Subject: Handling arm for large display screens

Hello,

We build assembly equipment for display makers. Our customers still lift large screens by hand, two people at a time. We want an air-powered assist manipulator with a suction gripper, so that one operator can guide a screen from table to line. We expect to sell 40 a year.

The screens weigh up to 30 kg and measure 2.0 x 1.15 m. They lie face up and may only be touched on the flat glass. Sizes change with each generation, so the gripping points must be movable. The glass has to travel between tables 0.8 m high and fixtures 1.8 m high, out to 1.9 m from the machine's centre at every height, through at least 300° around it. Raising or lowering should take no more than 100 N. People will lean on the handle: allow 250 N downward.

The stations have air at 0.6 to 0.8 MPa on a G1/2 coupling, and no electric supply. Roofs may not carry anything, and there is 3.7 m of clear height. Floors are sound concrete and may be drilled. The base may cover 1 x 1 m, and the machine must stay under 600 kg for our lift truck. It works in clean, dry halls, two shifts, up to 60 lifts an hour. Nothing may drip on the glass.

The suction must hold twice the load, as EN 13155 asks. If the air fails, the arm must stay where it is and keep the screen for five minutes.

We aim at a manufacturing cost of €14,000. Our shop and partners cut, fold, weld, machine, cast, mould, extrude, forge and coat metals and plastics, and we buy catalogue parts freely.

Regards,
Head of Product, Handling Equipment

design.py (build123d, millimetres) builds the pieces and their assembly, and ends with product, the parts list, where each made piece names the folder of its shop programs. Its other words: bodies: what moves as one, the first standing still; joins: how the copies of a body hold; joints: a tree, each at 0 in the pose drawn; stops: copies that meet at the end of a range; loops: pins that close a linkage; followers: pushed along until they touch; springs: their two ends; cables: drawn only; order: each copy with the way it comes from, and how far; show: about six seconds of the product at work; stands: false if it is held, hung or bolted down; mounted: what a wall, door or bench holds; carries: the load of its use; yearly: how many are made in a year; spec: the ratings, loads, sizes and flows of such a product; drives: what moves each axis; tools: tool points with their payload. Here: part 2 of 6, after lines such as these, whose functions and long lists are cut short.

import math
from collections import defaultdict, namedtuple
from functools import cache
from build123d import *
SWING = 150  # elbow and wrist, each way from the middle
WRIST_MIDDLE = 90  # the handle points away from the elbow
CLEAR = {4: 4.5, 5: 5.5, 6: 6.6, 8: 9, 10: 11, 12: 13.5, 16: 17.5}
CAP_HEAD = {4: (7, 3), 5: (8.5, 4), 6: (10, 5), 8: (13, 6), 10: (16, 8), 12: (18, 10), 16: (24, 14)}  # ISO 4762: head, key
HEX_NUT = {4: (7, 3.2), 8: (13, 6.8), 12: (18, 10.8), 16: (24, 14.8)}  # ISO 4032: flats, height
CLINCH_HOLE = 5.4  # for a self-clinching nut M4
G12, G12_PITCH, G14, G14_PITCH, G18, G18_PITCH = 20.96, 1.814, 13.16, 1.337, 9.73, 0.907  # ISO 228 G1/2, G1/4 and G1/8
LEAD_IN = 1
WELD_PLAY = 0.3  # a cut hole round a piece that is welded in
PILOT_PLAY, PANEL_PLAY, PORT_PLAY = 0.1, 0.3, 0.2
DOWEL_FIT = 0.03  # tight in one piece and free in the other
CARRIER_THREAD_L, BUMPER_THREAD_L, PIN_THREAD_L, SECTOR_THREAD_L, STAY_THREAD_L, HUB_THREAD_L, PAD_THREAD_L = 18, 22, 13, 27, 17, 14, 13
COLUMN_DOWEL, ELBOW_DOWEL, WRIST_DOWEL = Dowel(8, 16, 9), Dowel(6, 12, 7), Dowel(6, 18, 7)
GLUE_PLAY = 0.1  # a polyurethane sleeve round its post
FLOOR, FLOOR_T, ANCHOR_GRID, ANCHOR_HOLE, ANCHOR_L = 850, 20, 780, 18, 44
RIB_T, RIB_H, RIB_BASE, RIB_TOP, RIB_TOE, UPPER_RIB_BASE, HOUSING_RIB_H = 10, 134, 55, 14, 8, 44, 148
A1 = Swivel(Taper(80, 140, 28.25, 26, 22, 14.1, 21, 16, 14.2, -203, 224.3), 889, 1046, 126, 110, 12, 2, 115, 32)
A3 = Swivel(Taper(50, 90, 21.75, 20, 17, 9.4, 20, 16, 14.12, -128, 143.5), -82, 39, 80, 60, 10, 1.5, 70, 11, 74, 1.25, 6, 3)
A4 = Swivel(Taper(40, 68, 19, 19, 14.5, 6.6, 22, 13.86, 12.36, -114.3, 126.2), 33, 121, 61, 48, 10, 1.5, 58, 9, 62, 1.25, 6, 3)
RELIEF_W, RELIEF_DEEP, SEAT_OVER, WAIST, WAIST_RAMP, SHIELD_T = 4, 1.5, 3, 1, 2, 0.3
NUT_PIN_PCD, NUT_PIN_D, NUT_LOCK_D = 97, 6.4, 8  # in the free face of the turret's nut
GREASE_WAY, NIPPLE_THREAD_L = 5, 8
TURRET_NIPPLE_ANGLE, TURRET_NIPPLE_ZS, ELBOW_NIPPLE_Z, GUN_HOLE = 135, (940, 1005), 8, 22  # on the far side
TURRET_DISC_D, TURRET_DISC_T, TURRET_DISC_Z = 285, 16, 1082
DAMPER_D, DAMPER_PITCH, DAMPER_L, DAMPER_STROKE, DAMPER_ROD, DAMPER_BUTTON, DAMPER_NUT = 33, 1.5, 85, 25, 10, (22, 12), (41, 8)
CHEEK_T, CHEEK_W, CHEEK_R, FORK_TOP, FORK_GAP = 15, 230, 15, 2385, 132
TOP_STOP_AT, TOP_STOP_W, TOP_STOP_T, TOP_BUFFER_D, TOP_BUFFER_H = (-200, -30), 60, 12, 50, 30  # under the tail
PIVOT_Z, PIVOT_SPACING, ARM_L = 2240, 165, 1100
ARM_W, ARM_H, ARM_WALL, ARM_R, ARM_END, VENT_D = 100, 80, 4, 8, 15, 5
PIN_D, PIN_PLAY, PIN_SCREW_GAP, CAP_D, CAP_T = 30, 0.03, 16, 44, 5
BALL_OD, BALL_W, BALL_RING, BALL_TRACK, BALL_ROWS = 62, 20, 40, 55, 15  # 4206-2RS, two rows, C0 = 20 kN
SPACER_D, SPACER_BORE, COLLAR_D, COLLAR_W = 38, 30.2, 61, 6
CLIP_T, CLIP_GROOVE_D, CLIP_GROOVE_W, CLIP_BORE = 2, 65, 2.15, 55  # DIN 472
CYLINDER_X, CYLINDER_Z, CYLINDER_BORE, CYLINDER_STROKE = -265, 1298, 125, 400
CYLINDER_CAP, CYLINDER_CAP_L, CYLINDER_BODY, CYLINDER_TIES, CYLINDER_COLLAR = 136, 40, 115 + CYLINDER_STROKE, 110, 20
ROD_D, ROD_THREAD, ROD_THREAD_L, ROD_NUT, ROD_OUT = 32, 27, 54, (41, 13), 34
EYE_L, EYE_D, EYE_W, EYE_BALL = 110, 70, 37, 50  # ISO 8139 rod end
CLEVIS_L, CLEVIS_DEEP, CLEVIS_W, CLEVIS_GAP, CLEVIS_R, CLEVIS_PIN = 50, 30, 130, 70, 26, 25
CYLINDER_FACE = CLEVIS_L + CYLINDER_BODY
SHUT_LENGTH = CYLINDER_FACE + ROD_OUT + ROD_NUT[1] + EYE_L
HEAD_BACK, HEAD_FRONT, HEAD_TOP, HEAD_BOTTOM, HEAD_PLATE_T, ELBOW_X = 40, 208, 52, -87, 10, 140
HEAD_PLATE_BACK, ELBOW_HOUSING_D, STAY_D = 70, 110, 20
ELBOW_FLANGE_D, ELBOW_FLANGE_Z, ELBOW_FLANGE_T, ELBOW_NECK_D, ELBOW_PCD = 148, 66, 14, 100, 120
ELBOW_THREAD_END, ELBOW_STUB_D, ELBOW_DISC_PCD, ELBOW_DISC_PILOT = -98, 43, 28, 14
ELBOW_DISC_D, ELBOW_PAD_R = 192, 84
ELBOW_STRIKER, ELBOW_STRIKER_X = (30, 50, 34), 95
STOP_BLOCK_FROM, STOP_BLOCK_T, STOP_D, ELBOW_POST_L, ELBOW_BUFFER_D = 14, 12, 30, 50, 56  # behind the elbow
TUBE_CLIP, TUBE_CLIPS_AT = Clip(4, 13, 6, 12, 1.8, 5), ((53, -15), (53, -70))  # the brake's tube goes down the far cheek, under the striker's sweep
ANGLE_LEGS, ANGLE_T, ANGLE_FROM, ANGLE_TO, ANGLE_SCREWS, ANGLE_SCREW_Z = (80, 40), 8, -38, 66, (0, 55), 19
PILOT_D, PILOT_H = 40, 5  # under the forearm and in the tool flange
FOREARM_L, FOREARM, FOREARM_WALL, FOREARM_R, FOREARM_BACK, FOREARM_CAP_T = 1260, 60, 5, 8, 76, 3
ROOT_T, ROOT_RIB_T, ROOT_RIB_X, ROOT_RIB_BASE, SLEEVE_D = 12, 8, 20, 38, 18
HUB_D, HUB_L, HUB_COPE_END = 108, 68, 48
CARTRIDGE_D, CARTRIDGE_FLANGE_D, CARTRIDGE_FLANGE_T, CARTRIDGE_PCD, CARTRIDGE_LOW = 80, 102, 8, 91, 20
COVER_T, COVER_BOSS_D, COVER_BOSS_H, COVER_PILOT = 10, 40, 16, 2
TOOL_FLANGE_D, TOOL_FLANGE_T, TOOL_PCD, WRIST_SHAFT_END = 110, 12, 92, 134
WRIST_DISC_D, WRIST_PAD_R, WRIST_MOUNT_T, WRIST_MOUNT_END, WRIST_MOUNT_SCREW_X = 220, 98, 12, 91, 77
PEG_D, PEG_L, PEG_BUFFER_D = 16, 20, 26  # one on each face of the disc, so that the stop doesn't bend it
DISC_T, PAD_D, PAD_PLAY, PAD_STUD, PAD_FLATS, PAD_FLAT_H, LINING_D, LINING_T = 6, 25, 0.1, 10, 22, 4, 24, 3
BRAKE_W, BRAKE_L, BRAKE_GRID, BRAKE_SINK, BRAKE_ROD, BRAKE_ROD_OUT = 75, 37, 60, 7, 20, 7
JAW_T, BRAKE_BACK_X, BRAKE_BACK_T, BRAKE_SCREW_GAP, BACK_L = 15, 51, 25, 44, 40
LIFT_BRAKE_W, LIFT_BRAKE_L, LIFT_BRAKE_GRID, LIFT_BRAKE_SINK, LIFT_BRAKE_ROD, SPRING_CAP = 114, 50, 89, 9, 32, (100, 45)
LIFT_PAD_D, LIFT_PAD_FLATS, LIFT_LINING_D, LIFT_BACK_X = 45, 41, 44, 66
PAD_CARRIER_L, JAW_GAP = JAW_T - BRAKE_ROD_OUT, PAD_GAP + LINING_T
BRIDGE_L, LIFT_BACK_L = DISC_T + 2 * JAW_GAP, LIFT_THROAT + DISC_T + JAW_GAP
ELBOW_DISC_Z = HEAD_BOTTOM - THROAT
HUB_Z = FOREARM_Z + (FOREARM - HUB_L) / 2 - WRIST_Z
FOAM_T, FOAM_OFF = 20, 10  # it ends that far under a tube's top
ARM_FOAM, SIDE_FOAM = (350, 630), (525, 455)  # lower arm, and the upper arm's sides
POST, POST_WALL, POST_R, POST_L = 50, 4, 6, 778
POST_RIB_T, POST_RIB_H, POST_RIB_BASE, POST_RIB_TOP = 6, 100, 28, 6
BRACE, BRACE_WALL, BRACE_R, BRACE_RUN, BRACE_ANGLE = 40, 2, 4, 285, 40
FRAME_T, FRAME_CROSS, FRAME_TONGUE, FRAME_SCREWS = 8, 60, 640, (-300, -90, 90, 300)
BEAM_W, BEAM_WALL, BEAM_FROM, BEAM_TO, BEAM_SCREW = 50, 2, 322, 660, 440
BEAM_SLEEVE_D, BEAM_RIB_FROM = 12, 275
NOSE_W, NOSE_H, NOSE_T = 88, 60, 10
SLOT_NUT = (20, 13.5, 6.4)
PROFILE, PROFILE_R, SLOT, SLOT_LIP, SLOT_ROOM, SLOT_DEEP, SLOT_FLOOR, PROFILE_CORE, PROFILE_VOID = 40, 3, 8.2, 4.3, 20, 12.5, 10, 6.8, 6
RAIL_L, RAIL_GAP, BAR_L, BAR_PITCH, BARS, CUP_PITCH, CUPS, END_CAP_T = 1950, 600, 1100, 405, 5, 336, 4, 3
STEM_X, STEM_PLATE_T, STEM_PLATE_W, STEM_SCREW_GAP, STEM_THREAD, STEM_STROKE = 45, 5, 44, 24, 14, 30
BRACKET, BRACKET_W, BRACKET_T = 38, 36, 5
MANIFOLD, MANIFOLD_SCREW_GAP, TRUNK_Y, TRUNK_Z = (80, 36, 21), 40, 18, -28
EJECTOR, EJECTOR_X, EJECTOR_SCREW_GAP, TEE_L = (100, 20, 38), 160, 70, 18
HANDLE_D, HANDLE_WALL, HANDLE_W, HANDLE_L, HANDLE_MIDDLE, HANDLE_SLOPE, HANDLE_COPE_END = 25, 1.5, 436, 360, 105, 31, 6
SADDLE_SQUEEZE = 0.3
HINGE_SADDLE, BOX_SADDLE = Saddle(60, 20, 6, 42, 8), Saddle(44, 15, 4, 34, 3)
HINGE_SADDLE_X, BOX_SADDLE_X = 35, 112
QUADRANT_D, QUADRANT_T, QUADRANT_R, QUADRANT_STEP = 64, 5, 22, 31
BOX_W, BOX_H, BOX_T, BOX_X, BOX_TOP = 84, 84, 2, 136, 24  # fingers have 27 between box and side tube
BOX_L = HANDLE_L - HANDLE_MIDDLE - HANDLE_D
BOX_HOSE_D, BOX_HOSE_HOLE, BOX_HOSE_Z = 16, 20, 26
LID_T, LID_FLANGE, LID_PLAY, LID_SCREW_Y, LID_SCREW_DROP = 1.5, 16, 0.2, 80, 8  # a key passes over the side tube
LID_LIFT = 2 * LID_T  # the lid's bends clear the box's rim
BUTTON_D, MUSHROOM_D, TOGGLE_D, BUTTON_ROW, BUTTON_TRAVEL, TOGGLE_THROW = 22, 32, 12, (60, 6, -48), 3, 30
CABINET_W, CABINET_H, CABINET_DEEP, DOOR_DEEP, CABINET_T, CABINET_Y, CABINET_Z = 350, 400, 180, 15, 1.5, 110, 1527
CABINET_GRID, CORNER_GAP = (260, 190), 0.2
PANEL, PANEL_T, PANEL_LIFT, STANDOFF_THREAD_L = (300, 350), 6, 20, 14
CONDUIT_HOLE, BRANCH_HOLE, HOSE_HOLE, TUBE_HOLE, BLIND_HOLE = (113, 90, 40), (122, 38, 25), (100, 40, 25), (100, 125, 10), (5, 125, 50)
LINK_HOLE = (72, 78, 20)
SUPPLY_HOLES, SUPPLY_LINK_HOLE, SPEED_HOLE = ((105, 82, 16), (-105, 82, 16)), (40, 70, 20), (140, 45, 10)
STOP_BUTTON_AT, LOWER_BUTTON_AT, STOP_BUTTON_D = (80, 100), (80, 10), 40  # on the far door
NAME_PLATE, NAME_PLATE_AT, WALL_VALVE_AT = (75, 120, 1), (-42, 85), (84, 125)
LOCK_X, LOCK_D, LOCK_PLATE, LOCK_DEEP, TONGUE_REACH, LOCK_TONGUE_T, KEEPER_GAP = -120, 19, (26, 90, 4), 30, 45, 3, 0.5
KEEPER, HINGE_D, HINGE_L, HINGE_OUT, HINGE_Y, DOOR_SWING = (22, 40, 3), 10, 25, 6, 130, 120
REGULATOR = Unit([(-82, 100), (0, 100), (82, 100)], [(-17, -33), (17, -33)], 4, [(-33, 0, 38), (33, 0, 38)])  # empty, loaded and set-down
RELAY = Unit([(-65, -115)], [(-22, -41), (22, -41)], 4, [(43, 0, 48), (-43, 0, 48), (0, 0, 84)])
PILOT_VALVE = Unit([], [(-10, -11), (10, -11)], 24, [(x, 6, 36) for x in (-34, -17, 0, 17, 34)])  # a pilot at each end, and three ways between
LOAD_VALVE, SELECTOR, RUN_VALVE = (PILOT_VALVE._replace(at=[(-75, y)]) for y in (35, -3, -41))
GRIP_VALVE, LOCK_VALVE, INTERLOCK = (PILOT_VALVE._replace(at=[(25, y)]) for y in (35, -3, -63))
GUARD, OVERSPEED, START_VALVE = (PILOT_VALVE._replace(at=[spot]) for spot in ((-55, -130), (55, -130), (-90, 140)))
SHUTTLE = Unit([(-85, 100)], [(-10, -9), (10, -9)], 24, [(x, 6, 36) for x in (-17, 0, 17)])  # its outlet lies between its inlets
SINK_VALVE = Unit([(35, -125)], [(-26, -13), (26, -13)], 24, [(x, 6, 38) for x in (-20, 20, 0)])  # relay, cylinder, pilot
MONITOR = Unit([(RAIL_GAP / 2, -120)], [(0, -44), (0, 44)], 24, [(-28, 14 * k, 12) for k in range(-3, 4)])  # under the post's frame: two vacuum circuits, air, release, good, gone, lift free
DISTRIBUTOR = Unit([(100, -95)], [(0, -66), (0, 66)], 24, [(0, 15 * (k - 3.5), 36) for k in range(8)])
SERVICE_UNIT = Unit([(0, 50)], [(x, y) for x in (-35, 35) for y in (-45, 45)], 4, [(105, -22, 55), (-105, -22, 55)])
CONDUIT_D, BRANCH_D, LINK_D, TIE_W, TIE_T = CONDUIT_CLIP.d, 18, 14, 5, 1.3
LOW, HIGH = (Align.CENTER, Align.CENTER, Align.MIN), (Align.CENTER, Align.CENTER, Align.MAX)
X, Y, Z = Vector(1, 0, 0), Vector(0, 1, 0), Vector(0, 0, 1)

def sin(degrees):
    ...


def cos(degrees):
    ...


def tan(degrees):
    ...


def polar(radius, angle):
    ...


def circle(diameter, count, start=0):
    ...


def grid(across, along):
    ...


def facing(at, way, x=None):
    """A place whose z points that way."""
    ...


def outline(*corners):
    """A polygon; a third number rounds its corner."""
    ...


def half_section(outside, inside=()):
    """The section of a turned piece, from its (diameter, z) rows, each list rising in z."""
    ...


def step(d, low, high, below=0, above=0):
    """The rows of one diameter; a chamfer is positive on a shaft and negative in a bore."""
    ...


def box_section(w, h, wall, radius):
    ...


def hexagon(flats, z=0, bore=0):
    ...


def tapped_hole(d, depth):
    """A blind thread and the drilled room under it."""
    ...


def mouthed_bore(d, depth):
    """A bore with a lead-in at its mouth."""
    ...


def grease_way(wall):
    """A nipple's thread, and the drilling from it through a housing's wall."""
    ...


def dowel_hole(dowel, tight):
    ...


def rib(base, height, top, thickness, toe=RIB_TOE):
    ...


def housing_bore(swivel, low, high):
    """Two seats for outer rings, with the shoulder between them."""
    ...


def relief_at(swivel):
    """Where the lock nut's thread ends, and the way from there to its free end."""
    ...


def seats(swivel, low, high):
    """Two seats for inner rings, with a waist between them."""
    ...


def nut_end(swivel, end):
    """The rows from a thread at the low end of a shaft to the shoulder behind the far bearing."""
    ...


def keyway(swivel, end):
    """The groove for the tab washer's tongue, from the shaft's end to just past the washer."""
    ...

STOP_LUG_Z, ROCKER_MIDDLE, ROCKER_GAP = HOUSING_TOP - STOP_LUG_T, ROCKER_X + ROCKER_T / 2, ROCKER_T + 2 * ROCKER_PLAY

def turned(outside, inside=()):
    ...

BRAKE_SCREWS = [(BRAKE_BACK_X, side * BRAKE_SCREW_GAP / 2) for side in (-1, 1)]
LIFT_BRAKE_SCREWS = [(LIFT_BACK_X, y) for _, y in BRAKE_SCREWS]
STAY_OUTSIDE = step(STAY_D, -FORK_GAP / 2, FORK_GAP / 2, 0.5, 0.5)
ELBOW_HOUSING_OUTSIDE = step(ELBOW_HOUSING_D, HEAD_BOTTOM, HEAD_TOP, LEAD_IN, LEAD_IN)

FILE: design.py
ELBOW_HOUSING_INSIDE = housing_bore(A3, HEAD_BOTTOM, HEAD_TOP)
ELBOW_FACE = ELBOW_FLANGE_Z + ELBOW_FLANGE_T
ELBOW_SHAFT_OUTSIDE = (step(ELBOW_DISC_PILOT - PILOT_PLAY, ELBOW_DISC_Z - PILOT_H, ELBOW_DISC_Z, below=0.5) + step(ELBOW_STUB_D, ELBOW_DISC_Z, ELBOW_THREAD_END, below=0.5)
                       + nut_end(A3, ELBOW_THREAD_END) + step(A3.land, A3.high, HEAD_TOP + 2, below=2) + step(ELBOW_NECK_D, HEAD_TOP + 2, ELBOW_FLANGE_Z, below=LEAD_IN)
                       + step(ELBOW_FLANGE_D, ELBOW_FLANGE_Z, ELBOW_FACE, LEAD_IN, LEAD_IN) + step(PILOT_D - PILOT_PLAY, ELBOW_FACE, ELBOW_FACE + PILOT_H, above=LEAD_IN))
ANGLE_PAD = ELBOW_X + ELBOW_PAD_R - HEAD_FRONT
ELBOW_HOLES, ELBOW_DISC_HOLES = circle(ELBOW_PCD, 8), circle(ELBOW_DISC_PCD, 4, 45)
ELBOW_DOWEL_AT, ELBOW_DISC_DOWEL_AT, WRIST_DOWEL_AT = polar(ELBOW_PCD / 2, 22.5), (-ELBOW_DISC_PCD / 2, 0), (TOOL_PCD / 2, 0)
ELBOW_STOP_R = (ELBOW_STRIKER[1] + ELBOW_BUFFER_D) / 2 / sin(180 - SWING)  # the striker meets the buffer at SWING each way
ELBOW_POST_OUTSIDE = step(STOP_D, 0, ELBOW_POST_L, 0.5, LEAD_IN)
ELBOW_NIPPLE = facing((0, ELBOW_HOUSING_D / 2, ELBOW_NIPPLE_Z), Y, X)


def make_head_cheek():
    low, neck = -PIVOT_SPACING - HEAD_BACK, PIVOT_SPACING + HEAD_BOTTOM
    with BuildPart() as plate:
        with BuildSketch():
            with BuildLine():
                Polyline((HEAD_BACK + neck, HEAD_BOTTOM), (HEAD_FRONT, HEAD_BOTTOM), (HEAD_FRONT, HEAD_TOP), (10 - HEAD_BACK, HEAD_TOP))
                RadiusArc((10 - HEAD_BACK, HEAD_TOP), (-HEAD_BACK, HEAD_TOP - 10), -10)
                Line((-HEAD_BACK, HEAD_TOP - 10), (-HEAD_BACK, -PIVOT_SPACING))
                ThreePointArc((-HEAD_BACK, -PIVOT_SPACING), (0, low), (HEAD_BACK, -PIVOT_SPACING))
                RadiusArc((HEAD_BACK, -PIVOT_SPACING), (HEAD_BACK + neck, HEAD_BOTTOM), neck)
            make_face()
        extrude(amount=CHEEK_T)
        with Locations((0, 0), (0, -PIVOT_SPACING)):
            Hole(SPACER_D / 2)
        with Locations((0, -PIVOT_SPACING / 2)):
            Hole(CLEAR[8] / 2)
    return plate.part


def make_far_head_cheek():
    with BuildPart() as plate:
        add(make_head_cheek())
        with Locations((ELBOW_X, ELBOW_NIPPLE_Z)):
            Hole(GUN_HOLE / 2)  # a grease gun reaches the elbow's nipple
        with Locations(*TUBE_CLIPS_AT):
            Hole(TUBE_CLIP.screw / 2)  # M5
    return plate.part


def make_head_plate():
    """Top and bottom of the head, drawn about the elbow axis."""
    with BuildPart() as plate:
        with Locations((HEAD_PLATE_BACK - ELBOW_X, 0)):
            Box(HEAD_FRONT - HEAD_PLATE_BACK, FORK_GAP, HEAD_PLATE_T, align=(Align.MIN, Align.CENTER, Align.MIN))
        Hole((ELBOW_HOUSING_D + WELD_PLAY) / 2)
    return plate.part


def make_head_front():
    with BuildPart() as plate:
        Box(FORK_GAP, HEAD_TOP - HEAD_BOTTOM - 2 * HEAD_PLATE_T, HEAD_PLATE_T, align=(Align.CENTER, Align.MIN, Align.MIN))
        with Locations(*[(y, ANGLE_SCREW_Z - HEAD_PLATE_T) for y in ANGLE_SCREWS]):
            Hole(8 / 2)  # M8
    return plate.part


def make_head_stay():
    with BuildPart() as stay:
        revolve(half_section(STAY_OUTSIDE))
        with Locations(*[facing((0, 0, end * FORK_GAP / 2), end * Z) for end in (-1, 1)]):
            add(tapped_hole(8, STAY_THREAD_L), mode=Mode.SUBTRACT)
    return stay.part


def make_stop_block():
    """Between the head's cheeks, behind its top plate; drawn about the pivot."""
    with BuildPart() as block:
        with Locations((STOP_BLOCK_FROM, 0)):
            Box(HEAD_PLATE_BACK - STOP_BLOCK_FROM, FORK_GAP, STOP_BLOCK_T, align=(Align.MIN, Align.CENTER, Align.MIN))
        with Locations((ELBOW_X - ELBOW_STOP_R, 0)):
            Hole((STOP_D + WELD_PLAY) / 2)
    return block.part


def make_elbow_post():
    return turned(ELBOW_POST_OUTSIDE)


def make_elbow_striker():
    with BuildPart() as striker:
        Box(*ELBOW_STRIKER, align=HIGH)
    return striker.part


def make_elbow_housing():
    with BuildPart() as housing:
        revolve(half_section(ELBOW_HOUSING_OUTSIDE, ELBOW_HOUSING_INSIDE))
        with Locations(ELBOW_NIPPLE):  # between the bearings
            add(grease_way((ELBOW_HOUSING_D - A3.shoulder) / 2), mode=Mode.SUBTRACT)
    return housing.part


def make_elbow_shaft():
    with BuildPart() as shaft:
        revolve(half_section(ELBOW_SHAFT_OUTSIDE))
        add(keyway(A3, ELBOW_THREAD_END), mode=Mode.SUBTRACT)
        with Locations(*[(x, y, ELBOW_FACE) for x, y in ELBOW_HOLES]):
            Hole(10 / 2, ELBOW_FLANGE_T)  # M10
        with Locations(*[facing((x, y, ELBOW_DISC_Z), -Z) for x, y in ELBOW_DISC_HOLES]):
            add(tapped_hole(8, STAY_THREAD_L), mode=Mode.SUBTRACT)
        with Locations((*ELBOW_DOWEL_AT, ELBOW_FACE), facing((*ELBOW_DISC_DOWEL_AT, ELBOW_DISC_Z), -Z)):
            add(dowel_hole(ELBOW_DOWEL, tight=True), mode=Mode.SUBTRACT)
    return shaft.part


def brake_disc(diameter, pilot, holes, screw, dowel, dowel_at):
    with BuildPart() as disc:
        Cylinder(diameter / 2, DISC_T, align=LOW)
        Hole((pilot + PILOT_PLAY) / 2)
        with Locations(*holes):
            Hole(CLEAR[screw] / 2)
        with Locations(dowel_at):
            Hole((dowel.d + DOWEL_FIT) / 2)
    return disc.part


def make_elbow_disc():
    return brake_disc(ELBOW_DISC_D, ELBOW_DISC_PILOT, ELBOW_DISC_HOLES, 8, ELBOW_DOWEL, ELBOW_DISC_DOWEL_AT)


def make_brake_angle():
    """Along z; one leg lies on the head's front and the other carries the elbow's caliper."""
    reach, height = ANGLE_LEGS
    with BuildPart() as angle:
        extrude(Pos(0, 0, -ANGLE_TO) * outline((0, 0), (reach, 0), (reach, ANGLE_T), (ANGLE_T, ANGLE_T), (ANGLE_T, height), (0, height)), ANGLE_TO - ANGLE_FROM)
        with Locations(*[facing((0, ANGLE_SCREW_Z, -y), -X) for y in ANGLE_SCREWS]):
            Hole(CLEAR[8] / 2, ANGLE_T)
        with Locations(*[facing((ANGLE_PAD + x, 0, y), -Y) for x, y in BRAKE_SCREWS]):
            Hole(10 / 2, ANGLE_T)  # M10
    return angle.part


# Brakes

LONG_CARRIER_L = TURRET_DISC_Z - JAW_GAP - BRAKE_ROD_OUT - STOP_LUG_Z
BRAKE_TIE_AT, WRIST_MOUNT_SCREWS = (BRAKE_BACK_X, 0), [(WRIST_MOUNT_SCREW_X, y) for _, y in BRAKE_SCREWS]


def pad_rows(length, d=PAD_D):
    return step(10, -PAD_STUD, -2.5, below=1) + step(7.7, -2.5, 0) + step(d - PAD_PLAY, 0, length, 0.5, 0.5)


def pad_carrier(length, d=PAD_D, flats=PAD_FLATS):
    with BuildPart() as carrier:
        revolve(half_section(pad_rows(length, d)))
        with Locations((flats, 0, length), (-flats, 0, length)):
            Box(flats, d, PAD_FLAT_H, align=HIGH, mode=Mode.SUBTRACT)  # spanner flats
    return carrier.part


def make_pad_carrier():
    return pad_carrier(PAD_CARRIER_L)


def make_long_pad_carrier():  # for the turret
    return pad_carrier(LONG_CARRIER_L)


def make_lift_pad_carrier():
    return pad_carrier(PAD_CARRIER_L, LIFT_PAD_D, LIFT_PAD_FLATS)


def friction_disc(d):
    with BuildPart() as piece:
        Cylinder(d / 2, LINING_T, align=LOW)
    return piece.part


def brake_back(length, through=0):
    """Two screws pass through it to the mount; a third, between them, ties the caliper together, in a blind thread or a through hole of that size."""
    with BuildPart() as back:
        with Locations(BRAKE_TIE_AT):
            Box(BRAKE_BACK_T, BRAKE_W, length, align=LOW)
        with Locations(*BRAKE_SCREWS):
            Hole(CLEAR[10] / 2)
        with Locations((*BRAKE_TIE_AT, length)):
            if through:
                Hole(through / 2)
            else:
                add(tapped_hole(8, STAY_THREAD_L), mode=Mode.SUBTRACT)
    return back.part


def make_brake_back():
    return brake_back(BACK_L)


def make_lift_brake_back():
    return brake_back(LIFT_BACK_L, through=8)  # M8


def make_brake_bridge():
    return brake_back(BRIDGE_L, through=CLEAR[8])


def brake_plate(start, end, thickness, holes, width=BRAKE_W):
    with BuildPart() as plate:
        extrude(outline((start, -width / 2, 3), (end, -width / 2, 3), (end, width / 2, 3), (start, width / 2, 3)), thickness)
        for d, spots in holes.items():
            with Locations(*spots):
                Hole(d / 2)
    return plate.part


def make_brake_base():
    """A caliper's jaw, with four M6 for its cylinder."""
    holes = {PAD_D: [(0, 0)], 6: grid(BRAKE_GRID, BRAKE_GRID), CLEAR[10]: BRAKE_SCREWS, CLEAR[8]: [BRAKE_TIE_AT]}
    return brake_plate(-BRAKE_W / 2, BRAKE_BACK_X + BRAKE_BACK_T / 2, JAW_T, holes)


def make_lift_brake_jaw():
    """With four M8 for its cylinder."""
    holes = {LIFT_PAD_D: [(0, 0)], 8: grid(LIFT_BRAKE_GRID, LIFT_BRAKE_GRID), CLEAR[10]: LIFT_BRAKE_SCREWS, CLEAR[8]: [(LIFT_BACK_X, 0)]}
    return brake_plate(-LIFT_BRAKE_W / 2, LIFT_BACK_X + BRAKE_BACK_T / 2, JAW_T, holes, LIFT_BRAKE_W)


def make_wrist_brake_mount():
    return brake_plate(BRAKE_BACK_X - BRAKE_BACK_T / 2, WRIST_MOUNT_END, WRIST_MOUNT_T, {10: BRAKE_SCREWS, 8: WRIST_MOUNT_SCREWS})  # M10, M8


def make_wrist_brake_flange():
    holes = {CLEAR[10]: BRAKE_SCREWS, CLEAR[8]: WRIST_MOUNT_SCREWS, 8: [BRAKE_TIE_AT]}  # M8
    return brake_plate(BRAKE_BACK_X - BRAKE_BACK_T / 2, WRIST_MOUNT_END, WRIST_MOUNT_T, holes)


# Forearm and wrist

SLEEVE_L = FOREARM + 4
SLEEVE_OUTSIDE, SLEEVE_INSIDE = step(SLEEVE_D, 0, SLEEVE_L, 0.5, 0.5), step(CLEAR[10], 0, SLEEVE_L)
PEG_OUTSIDE, PEG_INSIDE = step(PEG_D, 0, PEG_L, 0.5, 0.5), step(CLEAR[8], 0, PEG_L)
WRIST_PEG = polar((BRAKE_W + PEG_BUFFER_D) / 2 / sin(180 - SWING), -WRIST_MIDDLE)  # its buffers meet the caliper's two jaws at SWING each way
HUB_TOP = HUB_Z + HUB_L
HUB_OUTSIDE, HUB_INSIDE = step(HUB_D, HUB_Z, HUB_TOP, LEAD_IN, LEAD_IN), step(CARTRIDGE_D, HUB_Z, HUB_TOP, above=-LEAD_IN)
COVER_Z = HUB_TOP + CARTRIDGE_FLANGE_T
CARTRIDGE_OUTSIDE = step(CARTRIDGE_D - 0.03, CARTRIDGE_LOW, HUB_TOP, below=LEAD_IN) + step(CARTRIDGE_FLANGE_D, HUB_TOP, COVER_Z, 0.5, 0.5)
CARTRIDGE_INSIDE = housing_bore(A4, CARTRIDGE_LOW, COVER_Z)
COVER_OUTSIDE = (step(A4.bearing.od - PILOT_PLAY, -COVER_PILOT, 0, below=0.5) + step(CARTRIDGE_FLANGE_D, 0, COVER_T, 0.5, 0.5)
                 + step(COVER_BOSS_D, COVER_T, COVER_T + COVER_BOSS_H, above=4))
CARTRIDGE_HOLES, TOOL_HOLES = circle(CARTRIDGE_PCD, 4, 45), circle(TOOL_PCD, 8, 22.5)
WRIST_RELIEF = relief_at(A4)[0]
WRIST_SHAFT_OUTSIDE = (step(PILOT_D - PILOT_PLAY, -PILOT_H, DISC_T, below=LEAD_IN) + step(TOOL_FLANGE_D, DISC_T, DISC_T + TOOL_FLANGE_T, LEAD_IN, LEAD_IN)
                       + step(A4.land, DISC_T + TOOL_FLANGE_T, A4.low, above=1.5) + seats(A4, A4.low, WRIST_RELIEF - RELIEF_W)
                       + step(A4.bearing.bore - 2 * RELIEF_DEEP, WRIST_RELIEF - RELIEF_W, WRIST_RELIEF) + step(A4.bearing.bore, WRIST_RELIEF, WRIST_SHAFT_END, above=A4.pitch))


def make_root_flange():
    """Its machined face, at the top here, lies on the elbow shaft."""
    with BuildPart() as flange:
        Cylinder(ELBOW_FLANGE_D / 2, ROOT_T, align=LOW)
        with Locations((0, 0, ROOT_T)):
            add(mouthed_bore(PILOT_D, ROOT_T), mode=Mode.SUBTRACT)
        with Locations(*ELBOW_HOLES):
            Hole(CLEAR[10] / 2)
        with Locations((ELBOW_DOWEL_AT[0], -ELBOW_DOWEL_AT[1], ROOT_T)):
            add(dowel_hole(ELBOW_DOWEL, tight=False), mode=Mode.SUBTRACT)
    return flange.part


def make_forearm_tube():
    with BuildPart() as tube:
        extrude(Plane.YZ.offset(-FOREARM_BACK) * box_section(FOREARM, FOREARM, FOREARM_WALL, FOREARM_R), FOREARM_BACK + FOREARM_L - HUB_COPE_END)
        with Locations((FOREARM_L, 0)):
            Hole(HUB_D / 2)
        with Locations((-ELBOW_PCD / 2, 0), (ELBOW_PCD / 2, 0)):
            Hole((SLEEVE_D + WELD_PLAY) / 2)
    return tube.part


def make_crush_sleeve():
    return turned(SLEEVE_OUTSIDE, SLEEVE_INSIDE)


def make_root_rib():
    return rib(ROOT_RIB_BASE, FOREARM - 3, RIB_TOP, ROOT_RIB_T)


def make_forearm_cap():
    with BuildPart() as cap:
        with BuildSketch():
            RectangleRounded(FOREARM - 4, FOREARM - 4, FOREARM_R - 2)
            Circle(VENT_D / 2, mode=Mode.SUBTRACT)
        extrude(amount=FOREARM_CAP_T)
    return cap.part


def make_wrist_hub():
    with BuildPart() as hub:
        revolve(half_section(HUB_OUTSIDE, HUB_INSIDE))
        with Locations(*[(x, y, HUB_TOP) for x, y in CARTRIDGE_HOLES]):
            add(tapped_hole(5, HUB_THREAD_L), mode=Mode.SUBTRACT)
    return hub.part


def make_wrist_cartridge():
    with BuildPart() as cartridge:
        revolve(half_section(CARTRIDGE_OUTSIDE, CARTRIDGE_INSIDE))
        with Locations(*[(x, y, COVER_Z) for x, y in CARTRIDGE_HOLES]):
            Hole(CLEAR[5] / 2, CARTRIDGE_FLANGE_T)
    return cartridge.part


def make_wrist_cover():
    with BuildPart() as cover:
        revolve(half_section(COVER_OUTSIDE))
        Hole(5 / 2)
        with Locations((0, 0, COVER_T + COVER_BOSS_H)):
            add(tapped_hole(6, NIPPLE_THREAD_L), mode=Mode.SUBTRACT)  # for the grease nipple
        with Locations(*CARTRIDGE_HOLES):
            Hole(CLEAR[5] / 2)
    return cover.part


def make_wrist_shaft():
    with BuildPart() as shaft:
        revolve(half_section(WRIST_SHAFT_OUTSIDE))
        add(keyway(A4, WRIST_SHAFT_END), mode=Mode.SUBTRACT)
        with Locations(*TOOL_HOLES):
            Hole(8 / 2)  # M8
        with Locations(facing((*WRIST_DOWEL_AT, DISC_T), -Z)):
            add(dowel_hole(WRIST_DOWEL, tight=True), mode=Mode.SUBTRACT)
    return shaft.part


def make_wrist_disc():
    return brake_disc(WRIST_DISC_D, PILOT_D, [*TOOL_HOLES, WRIST_PEG], 8, WRIST_DOWEL, WRIST_DOWEL_AT)


def make_stop_sleeve():
    return turned(PEG_OUTSIDE, PEG_INSIDE)


# Padding

def foam_wrap(w, h, radius, length):
    """Round a tube's sides and underside; it runs along z, with the underside toward -y."""
    with BuildPart() as foam:
        with BuildSketch():
            RectangleRounded(w + 2 * FOAM_T, h + 2 * FOAM_T, radius + FOAM_T)
            RectangleRounded(w + GLUE_PLAY, h, radius, mode=Mode.SUBTRACT)
            with Locations((0, h / 2 - FOAM_OFF)):
                Rectangle(2 * w, h, align=(Align.CENTER, Align.MIN), mode=Mode.SUBTRACT)
        extrude(amount=length)
    return foam.part


def make_side_foam():
    with BuildPart() as foam:
        Box(SIDE_FOAM[1], ARM_H - 2 * FOAM_OFF, FOAM_T, align=LOW)
    return foam.part


def make_wrist_foam():
    """Round the front half of the wrist's hub."""
    with BuildPart() as foam:
        with BuildSketch():
            Circle(HUB_D / 2 + FOAM_T)
            Circle((HUB_D + GLUE_PLAY) / 2, mode=Mode.SUBTRACT)
            split(bisect_by=Plane.YZ)
        extrude(amount=HUB_L - 8)
    return foam.part


# Post

BRACE_L = BRACE_RUN / cos(BRACE_ANGLE) - BRACE / 2 * (tan(BRACE_ANGLE) + tan(90 - BRACE_ANGLE))  # on its centre line
EJECTORS = [(EJECTOR_X, TRUNK_Y), (-EJECTOR_X, -TRUNK_Y)]
EJECTOR_SCREWS = [(x + side * EJECTOR_SCREW_GAP / 2, y) for x, y in EJECTORS for side in (-1, 1)]
FRAME_HOLES = [(x, side * RAIL_GAP / 2) for side in (-1, 1) for x in FRAME_SCREWS]
HINGE_SCREWS = grid(2 * HINGE_SADDLE_X, HINGE_SADDLE.gap)
BEAM_SLEEVE_OUTSIDE, BEAM_SLEEVE_INSIDE = step(BEAM_SLEEVE_D, 0, PROFILE, 0.5, 0.5), step(CLEAR[6], 0, PROFILE)


def make_tool_flange():
    with BuildPart() as flange:
        Cylinder(TOOL_FLANGE_D / 2, TOOL_FLANGE_T, align=LOW)
        with Locations((0, 0, TOOL_FLANGE_T)):
            add(mouthed_bore(PILOT_D, TOOL_FLANGE_T), mode=Mode.SUBTRACT)
        with Locations(*TOOL_HOLES):
            Hole(CLEAR[8] / 2)
        with Locations((*WRIST_DOWEL_AT, TOOL_FLANGE_T)):
            add(dowel_hole(WRIST_DOWEL, tight=False), mode=Mode.SUBTRACT)
    return flange.part


def make_post_tube():
    with BuildPart() as tube:
        extrude(box_section(POST, POST, POST_WALL, POST_R), POST_L)
    return tube.part


def make_post_rib():
    return rib(POST_RIB_BASE, POST_RIB_H, POST_RIB_TOP, POST_RIB_T)


def make_brace():
    """Along x, from the post down to the frame; its long side is +y."""
    with BuildPart() as brace:
        extrude(Plane.YZ.offset(-BRACE) * box_section(BRACE, BRACE, BRACE_WALL, BRACE_R), BRACE_L + 2 * BRACE)
        split(bisect_by=Plane(origin=(0, 0, 0), z_dir=(cos(BRACE_ANGLE), sin(BRACE_ANGLE), 0)))
        split(bisect_by=Plane(origin=(BRACE_L, 0, 0), z_dir=(-sin(BRACE_ANGLE), cos(BRACE_ANGLE), 0)))
        with Locations(facing((BRACE_L / 2, -BRACE / 2, 0), -Y)):
            Hole(VENT_D / 2, 2 * BRACE_WALL)
    return brace.part


def make_post_frame():
    side, cross = (RAIL_GAP + PROFILE) / 2, FRAME_CROSS / 2
    window = side - PROFILE - cross
    with BuildPart() as frame:
        with BuildSketch():
            add(outline((side, side, 15), (-side, side, 15), (-side, -side, 15), (-cross, -side, 10), (-cross, -FRAME_TONGUE, 5), (cross, -FRAME_TONGUE, 5), (cross, -side, 10), (side, -side, 15)))
            with Locations(*grid(FRAME_CROSS + window, FRAME_CROSS + window)):
                RectangleRounded(window, window, 15, mode=Mode.SUBTRACT)
        extrude(amount=FRAME_T)
        with Locations(*FRAME_HOLES, (0, -BEAM_SCREW)):
            Hole(CLEAR[6] / 2)
        with Locations(*EJECTOR_SCREWS, *unit_screws(MONITOR)):
            Hole(4 / 2)  # M4
    return frame.part


def make_handle_beam():
    with BuildPart() as beam:
        extrude(Pos(0, 0, BEAM_FROM) * box_section(BEAM_W, PROFILE, BEAM_WALL, BRACE_R), BEAM_TO - BEAM_FROM)
        with Locations(facing((0, 0, BEAM_SCREW), Y)):
            Hole((BEAM_SLEEVE_D + WELD_PLAY) / 2)
    return beam.part


def make_beam_sleeve():
    return turned(BEAM_SLEEVE_OUTSIDE, BEAM_SLEEVE_INSIDE)


def make_nose_plate():
    with BuildPart() as plate:
        with BuildSketch():
            RectangleRounded(NOSE_W, NOSE_H, 3)
        extrude(amount=NOSE_T)
        with Locations(*HINGE_SCREWS):
            Hole(6 / 2)  # M6
    return plate.part


# Cup frame

def profile_section():
    half, lip = PROFILE / 2, PROFILE / 2 - SLOT_LIP
    side = [(half + 1, SLOT / 2), (lip, SLOT / 2), (lip, SLOT_ROOM / 2), (half - SLOT_DEEP + (SLOT_ROOM - SLOT_FLOOR) / 2, SLOT_ROOM / 2), (half - SLOT_DEEP, SLOT_FLOOR / 2)]
    with BuildSketch() as sketch:
        RectangleRounded(PROFILE, PROFILE, PROFILE_R)
        with PolarLocations(0, 4):
            Polygon(*side, *[(x, -y) for x, y in side[::-1]], align=None, mode=Mode.SUBTRACT)
        Circle(PROFILE_CORE / 2, mode=Mode.SUBTRACT)
        with Locations(*grid(PROFILE - PROFILE_VOID - 4, PROFILE - PROFILE_VOID - 4)):
            Circle(PROFILE_VOID / 2, mode=Mode.SUBTRACT)
    return sketch.sketch


def make_rail():
    with BuildPart() as rail:
        extrude(profile_section(), RAIL_L / 2, both=True)
    return rail.part


def make_cross_bar():
    with BuildPart() as bar:
        extrude(profile_section(), BAR_L / 2, both=True)
    return bar.part


STEM_SCREWS = [(0, side * STEM_SCREW_GAP / 2) for side in (-1, 1)]

def make_stem_plate():
    back, tip, half = -PROFILE / 2 + 4, STEM_X + STEM_THREAD, STEM_PLATE_W / 2
    with BuildPart() as plate:
        extrude(outline((back, -half, 3), (-back, -half), (tip, -STEM_THREAD, 8), (tip, STEM_THREAD, 8), (-back, half), (back, half, 3)), STEM_PLATE_T)
        with Locations(*STEM_SCREWS):
            Hole(CLEAR[6] / 2)
        with Locations((STEM_X, 0)):
            Hole((STEM_THREAD + 0.5) / 2)
    return plate.part


# Handle

QUADRANT_HOLES = [polar(QUADRANT_R, k * QUADRANT_STEP) for k in (0, 1, 2)]  # level, as set, and steep


def handle_stock(length):
    with BuildPart() as tube:
        with BuildSketch(Plane.YZ):
            Circle(HANDLE_D / 2)
            Circle(HANDLE_D / 2 - HANDLE_WALL, mode=Mode.SUBTRACT)
        extrude(amount=length / 2, both=True)
    return tube.part


def mitred_tube(length):
    """Along x; its long side is +y."""
    with BuildPart() as tube:
        add(handle_stock(length + 2 * HANDLE_D))
        for end in (-1, 1):
            split(bisect_by=Plane(origin=(end * length / 2, 0, 0), z_dir=(-end, 1, 0)))
    return tube.part


def make_handle_end():
    return mitred_tube(HANDLE_W)


def make_handle_side():
    return mitred_tube(HANDLE_L)


def make_handle_rung():
    with BuildPart() as rung:
        add(handle_stock(HANDLE_W - 2 * HANDLE_COPE_END))
        with Locations((-HANDLE_W / 2, 0), (HANDLE_W / 2, 0)):
            Hole(HANDLE_D / 2)
    return rung.part


def make_quadrant():
    with BuildPart() as quadrant:
        Cylinder(QUADRANT_D / 2, QUADRANT_T, align=LOW)
        Hole((HANDLE_D + WELD_PLAY) / 2)
        with Locations(*QUADRANT_HOLES):
            Hole(CLEAR[6] / 2)
    return quadrant.part


def saddle(size, lock=False):
    """Drawn about the tube, which it draws against a flat at -x."""
    foot = SADDLE_SQUEEZE - HANDLE_D / 2
    with BuildPart() as block:
        with BuildSketch():
            SlotCenterPoint((-size.w / 2, 0), (0, 0), size.w)
            SlotCenterPoint((-size.w / 2, 0), (0, 0), HANDLE_D, mode=Mode.SUBTRACT)
            split(bisect_by=Plane.YZ.offset(foot))
        extrude(amount=size.t)
        with BuildSketch(Plane.YZ.offset(size.seat)):
            for side in (-1, 1):
                SlotCenterPoint((side * size.w / 2, size.t / 2), (side * size.gap / 2, size.t / 2), CAP_HEAD[size.screw][0] + 1)
        extrude(amount=size.w, mode=Mode.SUBTRACT)
        with Locations(*[facing((size.seat, side * size.gap / 2, size.t / 2), X) for side in (-1, 1)]):
            Hole(CLEAR[size.screw] / 2, size.w)
        if lock:
            with Locations((QUADRANT_R, 0)):
                Hole(6 / 2)  # M6
    return block.part


def make_hinge_saddle():
    return saddle(HINGE_SADDLE, lock=True)


def make_box_saddle():
    return saddle(BOX_SADDLE)


# Folded sheet: the inside radius is one thickness

def wall_section(half, height, t, start):
    """A bend and the wall above it, seen along the bend; start is where the section begins, on the floor or up the wall."""
    with BuildSketch(Plane.XZ) as sketch:
        with Locations((half - 2 * t, 2 * t)):
            if start == 0:
                Circle(2 * t)
                Circle(t, mode=Mode.SUBTRACT)
                Rectangle(2 * t, 2 * t, align=(Align.MIN, Align.MAX), mode=Mode.INTERSECT)
        with Locations((half, max(start, 2 * t))):
            Rectangle(t, height - max(start, 2 * t), align=(Align.MAX, Align.MIN))
    return sketch.sketch


def on_tray(w, h, side, along, up):
    """side is the way a wall faces, or None for the floor, with x and y."""
    return Pos(along, up) if side is None else Rot(0, 0, side) * facing(((h if side % 180 else w) / 2, along, up), X)


def tray(w, h, deep, t, holes):
    """An open box. holes: (side, along, up, diameter). Its corners are drawn as folded, without the welds that close them"""
    with BuildPart() as box:
        Box(w - 4 * t, h - 4 * t, t, align=LOW)
        for side, half, length in ((0, w / 2, h), (90, h / 2, w), (180, w / 2, h), (270, h / 2, w)):
            extrude(Rot(0, 0, side) * wall_section(half, deep, t, 0), length / 2 - 2 * t, both=True)
            extrude(Rot(0, 0, side) * wall_section(half, deep, t, 3 * t), length / 2 - t - CORNER_GAP, both=True)
        for *spot, d in holes:
            with Locations(on_tray(w, h, *spot)):
                Hole(d / 2, 1.5 * t)
    return box.part


def top_hole(x, z, d):
    return 90, -x, z, d


def bottom_hole(x, z, d):
    return 270, x, z, d


CABINET_MOUNTS = [(None, x, y, CLEAR[8]) for x, y in grid(*CABINET_GRID)]
WALL_VALVE_SCREWS = [(WALL_VALVE_AT[0] + x, WALL_VALVE_AT[1]) for x, _ in PILOT_VALVE.screws]
CONTROL_HOLES = [*CABINET_MOUNTS, top_hole(*CONDUIT_HOLE), top_hole(*BRANCH_HOLE), *[bottom_hole(*hole) for hole in (HOSE_HOLE, TUBE_HOLE, LINK_HOLE)], *[(0, y, z, CLEAR[4]) for y, z in WALL_VALVE_SCREWS]]
SUPPLY_CABINET_HOLES = [*CABINET_MOUNTS, *[bottom_hole(*hole) for hole in (*SUPPLY_HOLES, SUPPLY_LINK_HOLE, SPEED_HOLE)], (180, *BLIND_HOLE)]
DOOR_HOLES = [(None, LOCK_X, 0, LOCK_D + PANEL_PLAY)]
SUPPLY_DOOR_HOLES = [*DOOR_HOLES, *[(None, x, -y, BUTTON_D + PANEL_PLAY) for x, y in (STOP_BUTTON_AT, LOWER_BUTTON_AT)]]  # a door is drawn face down
BOX_AXIS_Z = BOX_H - BOX_TOP  # the handle's plane, above the box's floor
BOX_HOSE = top_hole(0, BOX_HOSE_Z, BOX_HOSE_HOLE)
LID_W = BOX_W + 2 * (LID_T + LID_PLAY)
LEFT_LID_HOLES, RIGHT_LID_HOLES = (TOGGLE_D, TOGGLE_D, BUTTON_D), (BUTTON_D, BUTTON_D, BUTTON_D)


def make_control_cabinet():
    return tray(CABINET_W, CABINET_H, CABINET_DEEP, CABINET_T, CONTROL_HOLES)


def make_supply_cabinet():
    return tray(CABINET_W, CABINET_H, CABINET_DEEP, CABINET_T, SUPPLY_CABINET_HOLES)


def make_door():
    return tray(CABINET_W, CABINET_H, DOOR_DEEP, CABINET_T, DOOR_HOLES)


def make_supply_door():  # carries the emergency stop and the lowering button
    return tray(CABINET_W, CABINET_H, DOOR_DEEP, CABINET_T, SUPPLY_DOOR_HOLES)


def box_nuts(side):
    """The holes for a box's clinch nuts. side is -1 on the left and 1 on the right; the saddles sit toward the middle of the handle."""
    saddles = [hole(side * (BOX_SADDLE_X - BOX_X), BOX_AXIS_Z + up * BOX_SADDLE.gap / 2, CLINCH_HOLE) for hole in (top_hole, bottom_hole) for up in (-1, 1)]
    return saddles + [(wall, y, BOX_H - LID_SCREW_DROP, CLINCH_HOLE) for wall in (0, 180) for y in (-LID_SCREW_Y, LID_SCREW_Y)]


def button_box(side):
    return tray(BOX_W, BOX_L, BOX_H, BOX_T, [BOX_HOSE, *box_nuts(side)])


def make_left_box():
    return button_box(-1)


def make_right_box():
    return button_box(1)


def lid_holes(controls):
    return ([(None, 0, y, d + PANEL_PLAY) for y, d in zip(BUTTON_ROW, controls)]
            + [(side, y, LID_LIFT + LID_SCREW_DROP, CLEAR[4]) for side in (0, 180) for y in (-LID_SCREW_Y, LID_SCREW_Y)])


def lid(controls):
    """Drawn face down."""
    with BuildPart() as piece:
        Box(LID_W - 4 * LID_T, BOX_L, LID_T, align=LOW)
        for side in (0, 180):
            extrude(Rot(0, 0, side) * wall_section(LID_W / 2, LID_FLANGE + LID_LIFT, LID_T, 0), BOX_L / 2, both=True)
        for *spot, d in lid_holes(controls):
            with Locations(on_tray(LID_W, BOX_L, *spot)):
                Hole(d / 2, 1.5 * LID_T)
    return piece.part


def make_left_lid():
    return lid(LEFT_LID_HOLES)


def make_right_lid():
    return lid(RIGHT_LID_HOLES)


def unit_screws(unit):
    return [(x + dx, y + dy) for x, y in unit.at for dx, dy in unit.screws]


CONTROL_UNITS = {"Regulator": REGULATOR, "Relay": RELAY, "Sink valve": SINK_VALVE, "Selector valve": SELECTOR, "Load valve": LOAD_VALVE, "Grip valve": GRIP_VALVE,
                 "Run valve": RUN_VALVE, "Lift brake valve": LOCK_VALVE, "Interlock valve": INTERLOCK, "Distributor": DISTRIBUTOR}
SUPPLY_UNITS = {"Service unit": SERVICE_UNIT, "Guard valve": GUARD, "Overspeed valve": OVERSPEED, "Start valve": START_VALVE, "Shuttle valve": SHUTTLE}


def panel(*units):
    with BuildPart() as plate:
        with BuildSketch():
            RectangleRounded(*PANEL, 5)
        extrude(amount=PANEL_T)
        with Locations(*grid(*CABINET_GRID)):
            Hole(CLEAR[8] / 2)
        with Locations(*[spot for unit in units for spot in unit_screws(unit)]):
            Hole(4 / 2)  # M4
    return plate.part


def make_control_panel():
    return panel(*CONTROL_UNITS.values())


def make_supply_panel():
    return panel(*SUPPLY_UNITS.values())


def make_lock_keeper():
    with BuildPart() as keeper:
        Box(*KEEPER, align=(Align.MIN, Align.CENTER, Align.MIN))
    return keeper.part


def make_name_plate():
    with BuildPart() as plate:
        with BuildSketch():
            RectangleRounded(*NAME_PLATE[:2], 3)
        extrude(amount=NAME_PLATE[2])
    return plate.part


# Bought: fasteners

@cache
def cap_screw(d, length):
    head, key = CAP_HEAD[d]
    with BuildPart() as screw:
        revolve(half_section(step(d, -length, 0, below=0.5) + step(head, 0, d, above=d / 10)))
        extrude(hexagon(key, d), -0.55 * d, mode=Mode.SUBTRACT)
    return screw.part


def hex_nut(d, flats, height):
    with BuildPart() as nut:
        extrude(hexagon(flats, bore=d), height)
    return nut.part


def ring(bore, outside, height):
    return turned(step(outside, 0, height), step(bore, 0, height))


def dowel_pin(dowel):
    return turned(step(dowel.d, 0, dowel.length, dowel.d / 10, dowel.d / 10))


def make_clinch_nut():
    return turned(step(CLINCH_HOLE, -0.9, 0) + step(7.9, 0, 2), step(4, -0.9, 2))


def make_anchor():  # its length in the concrete is left off
    return turned(step(16, 0, ANCHOR_L, above=1))


def make_panel_spacer():
    """A male and female stand-off; its stud fixes the cabinet."""
    with BuildPart() as spacer:
        add(stud(8, STANDOFF_THREAD_L, HEX_NUT[8][0], PANEL_LIFT))
        with Locations((0, 0, PANEL_LIFT)):
            Hole(8 / 2, STANDOFF_THREAD_L)
    return spacer.part


def buffer_sleeve(post, outside, length):
    return ring(post + GLUE_PLAY, outside, length)


def make_top_buffer():
    return turned(step(10, -TOP_STOP_T, 0, below=1) + step(TOP_BUFFER_D, 0, TOP_BUFFER_H, above=3))


def make_turret_damper():
    """The face that its rod leaves lies on z = 0; the knob at the other end sets its force."""
    outside = step(29, -DAMPER_L - 12, -DAMPER_L, below=1) + step(DAMPER_D, -DAMPER_L, 0, 1, 1)
    return turned(outside, step(0, -DAMPER_L - 12, -3 * DAMPER_STROKE) + step(DAMPER_ROD + 0.1, -3 * DAMPER_STROKE, 0))


def make_turret_damper_rod():
    d, height = DAMPER_BUTTON
    return turned(step(DAMPER_ROD, -2 * DAMPER_STROKE, DAMPER_STROKE) + step(d, DAMPER_STROKE, DAMPER_STROKE + height, above=1))


def clip_axis(size):
    """Where a P-clip's tube lies."""
    return size.reach, 0, size.d / 2 + size.t + 0.2


def p_clip(size):  # band and lining drawn as one
    """It lies on z = 0 with its screw at the origin; the tube runs along y."""
    with BuildPart() as clip:
        with BuildSketch(Plane.XZ):
            with Locations((size.reach, 0)):
                Rectangle(size.reach + size.tail, size.t, align=(Align.MAX, Align.MIN))
            with Locations(clip_axis(size)[::2]):
                Circle(size.d / 2 + size.t)
                Circle(size.d / 2, mode=Mode.SUBTRACT)
        extrude(amount=size.w / 2, both=True)
        Hole(CLEAR[size.screw] / 2)
    return clip.part


def make_slot_nut():
    length, width, height = SLOT_NUT
    half = [(SLOT / 2 - 0.2, 1.2), (SLOT / 2 - 0.2, 0), (width / 2, 0), (width / 2, -4), (width / 2 + 4 - height, -height)]
    with BuildPart() as nut:
        extrude(Plane.YZ * outline(*half, *[(-y, z) for y, z in half[::-1]]), length / 2, both=True)
        Hole(6 / 2)
    return nut.part


def make_corner_bracket():
    """Its legs lie along x and z."""
    with BuildPart() as bracket:
        extrude(Plane.XZ * outline((0, 0), (BRACKET, 0), (BRACKET, BRACKET_T), (BRACKET_T, BRACKET), (0, BRACKET)), BRACKET_W / 2, both=True)
        with Locations((BRACKET_T, 0, BRACKET_T)):
            Box(BRACKET, BRACKET_W - 6, BRACKET, align=(Align.MIN, Align.CENTER, Align.MIN), mode=Mode.SUBTRACT)
        with Locations((PROFILE / 2, 0, 0), facing((0, 0, PROFILE / 2), X)):
            Hole(CLEAR[6] / 2, BRACKET_T)
    return bracket.part


def make_end_cap():  # the barbs on its pin are left off
    with BuildPart() as cap:
        with BuildSketch():
            RectangleRounded(PROFILE, PROFILE, PROFILE_R)
        extrude(amount=END_CAP_T)
        Cylinder((PROFILE_CORE + 0.09) / 2, 10, align=HIGH)
    return cap.part


def grommet(hole, wall, bore):
    lip = 1.5 if hole > 16 else 1
    outside = step(hole + 2 * lip, -wall - 2, -wall, below=lip) + step(hole, -wall, 0) + step(hole + 6, 0, 2, above=1)
    return turned(outside, step(bore, -wall - 2, 2) if bore else ())


def cable_tie(w, h, radius, aside=0):
    """Round a tube of that section and the conduit on its +y side."""
    centre = (aside, (h + CONDUIT_D) / 2 + 0.5)
    with BuildPart() as tie:
        for grow, mode in ((TIE_T, Mode.ADD), (0, Mode.SUBTRACT)):
            with BuildSketch():
                RectangleRounded(w + 2 * grow, h + 2 * grow, radius + grow)
                with Locations(centre):
                    Circle(CONDUIT_D / 2 + 0.5 + grow)
                Polygon(*strap(w, h, radius, centre, grow), align=None)
            extrude(amount=TIE_W / 2, both=True, mode=mode)
        with Locations((0, -h / 2 - TIE_T)):
            Box(8, 5, TIE_W + 3, align=(Align.CENTER, Align.MAX, Align.CENTER))
    return tie.part


def strap(w, h, radius, centre, grow):
    """The two straight runs of a tie, from the tube's corners to the conduit."""
    ends = []
    for side in (1, -1):
        corner, loop = Vector(side * (w / 2 - radius), h / 2 - radius), Vector(centre)
        span, big = loop - corner, CONDUIT_D / 2 + 0.5
        out = span.normalized().rotate(Axis.Z, -side * math.degrees(math.acos((radius - big) / span.length)))
        ends += [corner, corner + out * (radius + grow), loop + out * (big + grow), loop][::side]
    return [(p.X, p.Y) for p in ends[:4] + ends[5:]]


# Bought: bearings and seals

def taper_cup(size):
    """The outer ring, with its back on z = 0."""
    race = [(0.08 + 2 * (z - size.apex) * tan(size.angle), z) for z in (0, size.cup)]
    return turned(step(size.od, 0, size.cup, below=1.5), race)


def taper_cone(size):
    """The inner ring with its rollers and cage; its back is at z = t."""
    half = size.angle - size.lean
    low, high, front, long = size.t - 0.87 * size.b, size.t - 0.19 * size.b, size.t - size.b, 0.68 * size.b
    small, large = (2 * (z - size.apex) * tan(size.lean - half) + 0.2 for z in (low, high))
    cage, flare = (size.bore + size.od) / 2 + 0.4 * size.roller, 0.82 * size.b * tan(size.lean)
    ends = ((cage - flare, (low + high) / 2 - 0.41 * size.b), (cage + flare, (low + high) / 2 + 0.41 * size.b))
    with BuildPart() as cone:
        revolve(half_section(ends, [(d - 0.24 * size.roller, z) for d, z in ends]))
        with Locations(*[Rot(0, 0, 360 * k / size.n) * Pos(0, 0, size.apex) * Rot(0, size.lean, 0) * Pos(0, 0, size.s) for k in range(size.n)]):
            Cone((size.s - long / 2) * tan(half), (size.s + long / 2) * tan(half), long)
        revolve(half_section(step(small + 0.24 * size.roller, front, low) + [(small, low), (large, high)] + step(large + 0.7 * size.roller, high, size.t), step(size.bore, front, size.t, above=-LEAD_IN)))
    return cone.part


def ball_track(play):
    """The inner ring's outside with both rows of balls, drawn as one band; with play, the outer ring's groove"""
    low, high = (BALL_W - BALL_ROWS - play) / 2, (BALL_W + BALL_ROWS + play) / 2
    return step(BALL_RING + play, 0, low) + step(BALL_TRACK + play, low, high) + step(BALL_RING + play, high, BALL_W)


def make_pivot_bearing_inner_ring():
    return turned(ball_track(0), step(PIN_D, 0, BALL_W))


def make_pivot_bearing_outer_ring():
    return turned(step(BALL_OD, 0, BALL_W), ball_track(0.1))


def lip_seal(swivel):
    """Its air side lies on z = 0."""
    d, od, w = swivel.land, swivel.bearing.od, swivel.seal_w
    with BuildPart() as seal:
        revolve(half_section([(od, 0), (od, w), (od - 4, w), (od - 4, 2), (d + 6, 2), (d + 6, 0.8 * w)], [(d + 2, 0), (d + 2, 0.4 * w), (d, 0.55 * w), (d, 0.65 * w), (d + 2, 0.8 * w)]))
    return seal.part


def lock_nut(swivel):
    with BuildPart() as nut:
        revolve(half_section(step(swivel.nut_d, 0, swivel.nut_h, below=2, above=0.5), step(swivel.bearing.bore, 0, swivel.nut_h)))
        with PolarLocations(swivel.nut_d / 2, 4, 45):
            Box(6, swivel.key_w + 1, swivel.nut_h, align=LOW, mode=Mode.SUBTRACT)
    return nut.part


def make_turret_lock_nut():  # its three locking screws are drawn as their holes
    """A face spanner turns it and a key locks it, both from below."""
    with BuildPart() as nut:
        revolve(half_section(step(A1.nut_d, 0, A1.nut_h, below=2, above=0.5), step(A1.bearing.bore, 0, A1.nut_h)))
        for d, count, start in ((NUT_PIN_D, 6, 0), (NUT_LOCK_D, 3, 30)):
            with Locations(*[(x, y, A1.nut_h) for x, y in circle(NUT_PIN_PCD, count, start)]):
                Hole(d / 2, 10)
    return nut.part


def grease_shield(swivel):
    return ring(swivel.bearing.bore + PILOT_PLAY, swivel.bearing.od - 1, SHIELD_T)


def tab_washer(swivel):
    """Its tongue lies in the shaft's keyway, and one tab is bent up into a slot of the nut."""
    t, bore = swivel.washer_t, swivel.bearing.bore
    with BuildPart() as washer:
        with BuildSketch():
            Circle(swivel.washer_d / 2)
            Circle(bore / 2 + 0.05, mode=Mode.SUBTRACT)
            with Locations((bore / 2, 0)):
                Rectangle(2 * swivel.key_deep - 1, swivel.key_w - 0.2)
        extrude(amount=t)
        with PolarLocations(swivel.nut_d / 2 - 1.5, 1, 45):
            Box(t, swivel.key_w + 0.6, t + 5, align=LOW)
    return washer.part


def make_circlip():
    with BuildPart() as clip:
        add(ring(CLIP_BORE, CLIP_GROOVE_D, CLIP_T))
        with Locations((CLIP_GROOVE_D / 2, 0)):
            Box(CLIP_GROOVE_D - CLIP_BORE + 2, 14, 4 * CLIP_T, mode=Mode.SUBTRACT)
    return clip.part


def make_grease_nipple():
    with BuildPart() as nipple:
        revolve(half_section(step(6, -5, 0) + step(4.5, 0, 8) + step(6.5, 8, 14, 1, 1.5)))
        extrude(hexagon(7), 3)
    return nipple.part


# Bought: cylinders

def make_lift_cylinder():
    """About its clevis pin, along z."""
    barrel, rear = CYLINDER_BODY - 2 * CYLINDER_CAP_L, CLEVIS_L + CYLINDER_CAP_L
    with BuildPart() as body:
        for z, height in ((CLEVIS_DEEP, CLEVIS_L - CLEVIS_DEEP - 0.5), (CLEVIS_L, CYLINDER_CAP_L), (rear + barrel, CYLINDER_CAP_L)):
            with BuildSketch(Plane.XY.offset(z)):
                RectangleRounded(CYLINDER_CAP, CYLINDER_CAP, 10)
            extrude(amount=height)
        revolve(half_section(step(CYLINDER_BORE + 7, CLEVIS_DEEP, CYLINDER_FACE) + step(56, CYLINDER_FACE, CYLINDER_FACE + CYLINDER_COLLAR, above=2)))
        with Locations(*[(x, y, rear) for x, y in grid(CYLINDER_TIES, CYLINDER_TIES)]):
            Cylinder(6, barrel, align=LOW)
        with BuildSketch(Plane.XZ):
            Circle(CLEVIS_R)
            Rectangle(2 * CLEVIS_R, CLEVIS_DEEP, align=(Align.CENTER, Align.MIN))
            Circle(CLEVIS_PIN / 2, mode=Mode.SUBTRACT)
        extrude(amount=CLEVIS_W / 2, both=True)
        Box(2 * CLEVIS_R, CLEVIS_GAP, 2 * CLEVIS_DEEP, mode=Mode.SUBTRACT)
        revolve(half_section(step(CYLINDER_BORE, rear, rear + barrel) + step(ROD_D + 0.2, rear + barrel, CYLINDER_FACE + CYLINDER_COLLAR)), mode=Mode.SUBTRACT)
        with Locations(*[(x, y, CYLINDER_FACE) for x, y in grid(CYLINDER_TIES, CYLINDER_TIES)]):
            Hole(6, 12)
        with Locations(*[facing((0, -CYLINDER_CAP / 2, z), -Y) for z in CYLINDER_PORTS]):
            Hole(G12 / 2, 14)
            Hole(6, 30)
        with Locations((0, 26 - CYLINDER_CAP / 2, rear + barrel / 2)):
            Cylinder(6, barrel + CYLINDER_CAP_L, mode=Mode.SUBTRACT)
    return body.part


CYLINDER_PORTS = (CLEVIS_L + CYLINDER_CAP_L / 2, CYLINDER_FACE - CYLINDER_CAP_L / 2)
ROD_SHOULDER = -EYE_L - ROD_NUT[1]


def make_lift_rod():
    """About the centre of its eye."""
    piston = CLEVIS_L + CYLINDER_CAP_L - SHUT_LENGTH
    piston_top = piston + CYLINDER_BODY - 2 * CYLINDER_CAP_L - CYLINDER_STROKE
    return turned(step(CYLINDER_BORE - 0.2, piston, piston_top) + step(ROD_D, piston_top, ROD_SHOULDER) + step(ROD_THREAD, ROD_SHOULDER, ROD_SHOULDER + ROD_THREAD_L, above=1.5))


def make_rod_end():
    with BuildPart() as end:
        with BuildSketch(Plane.XZ):
            Circle(EYE_D / 2)
        extrude(amount=12.5, both=True)
        revolve(half_section(step(40, -EYE_L, -55) + [(24, -28)]))
        extrude(hexagon(ROD_NUT[0], -EYE_L), 15)
        with Locations(Rot(90, 0, 0)):
            Sphere(EYE_BALL / 2 + 0.1, mode=Mode.SUBTRACT)
        with Locations((0, 0, -EYE_L)):
            Cylinder(ROD_THREAD / 2, ROD_THREAD_L - 4, align=LOW, mode=Mode.SUBTRACT)
    return end.part
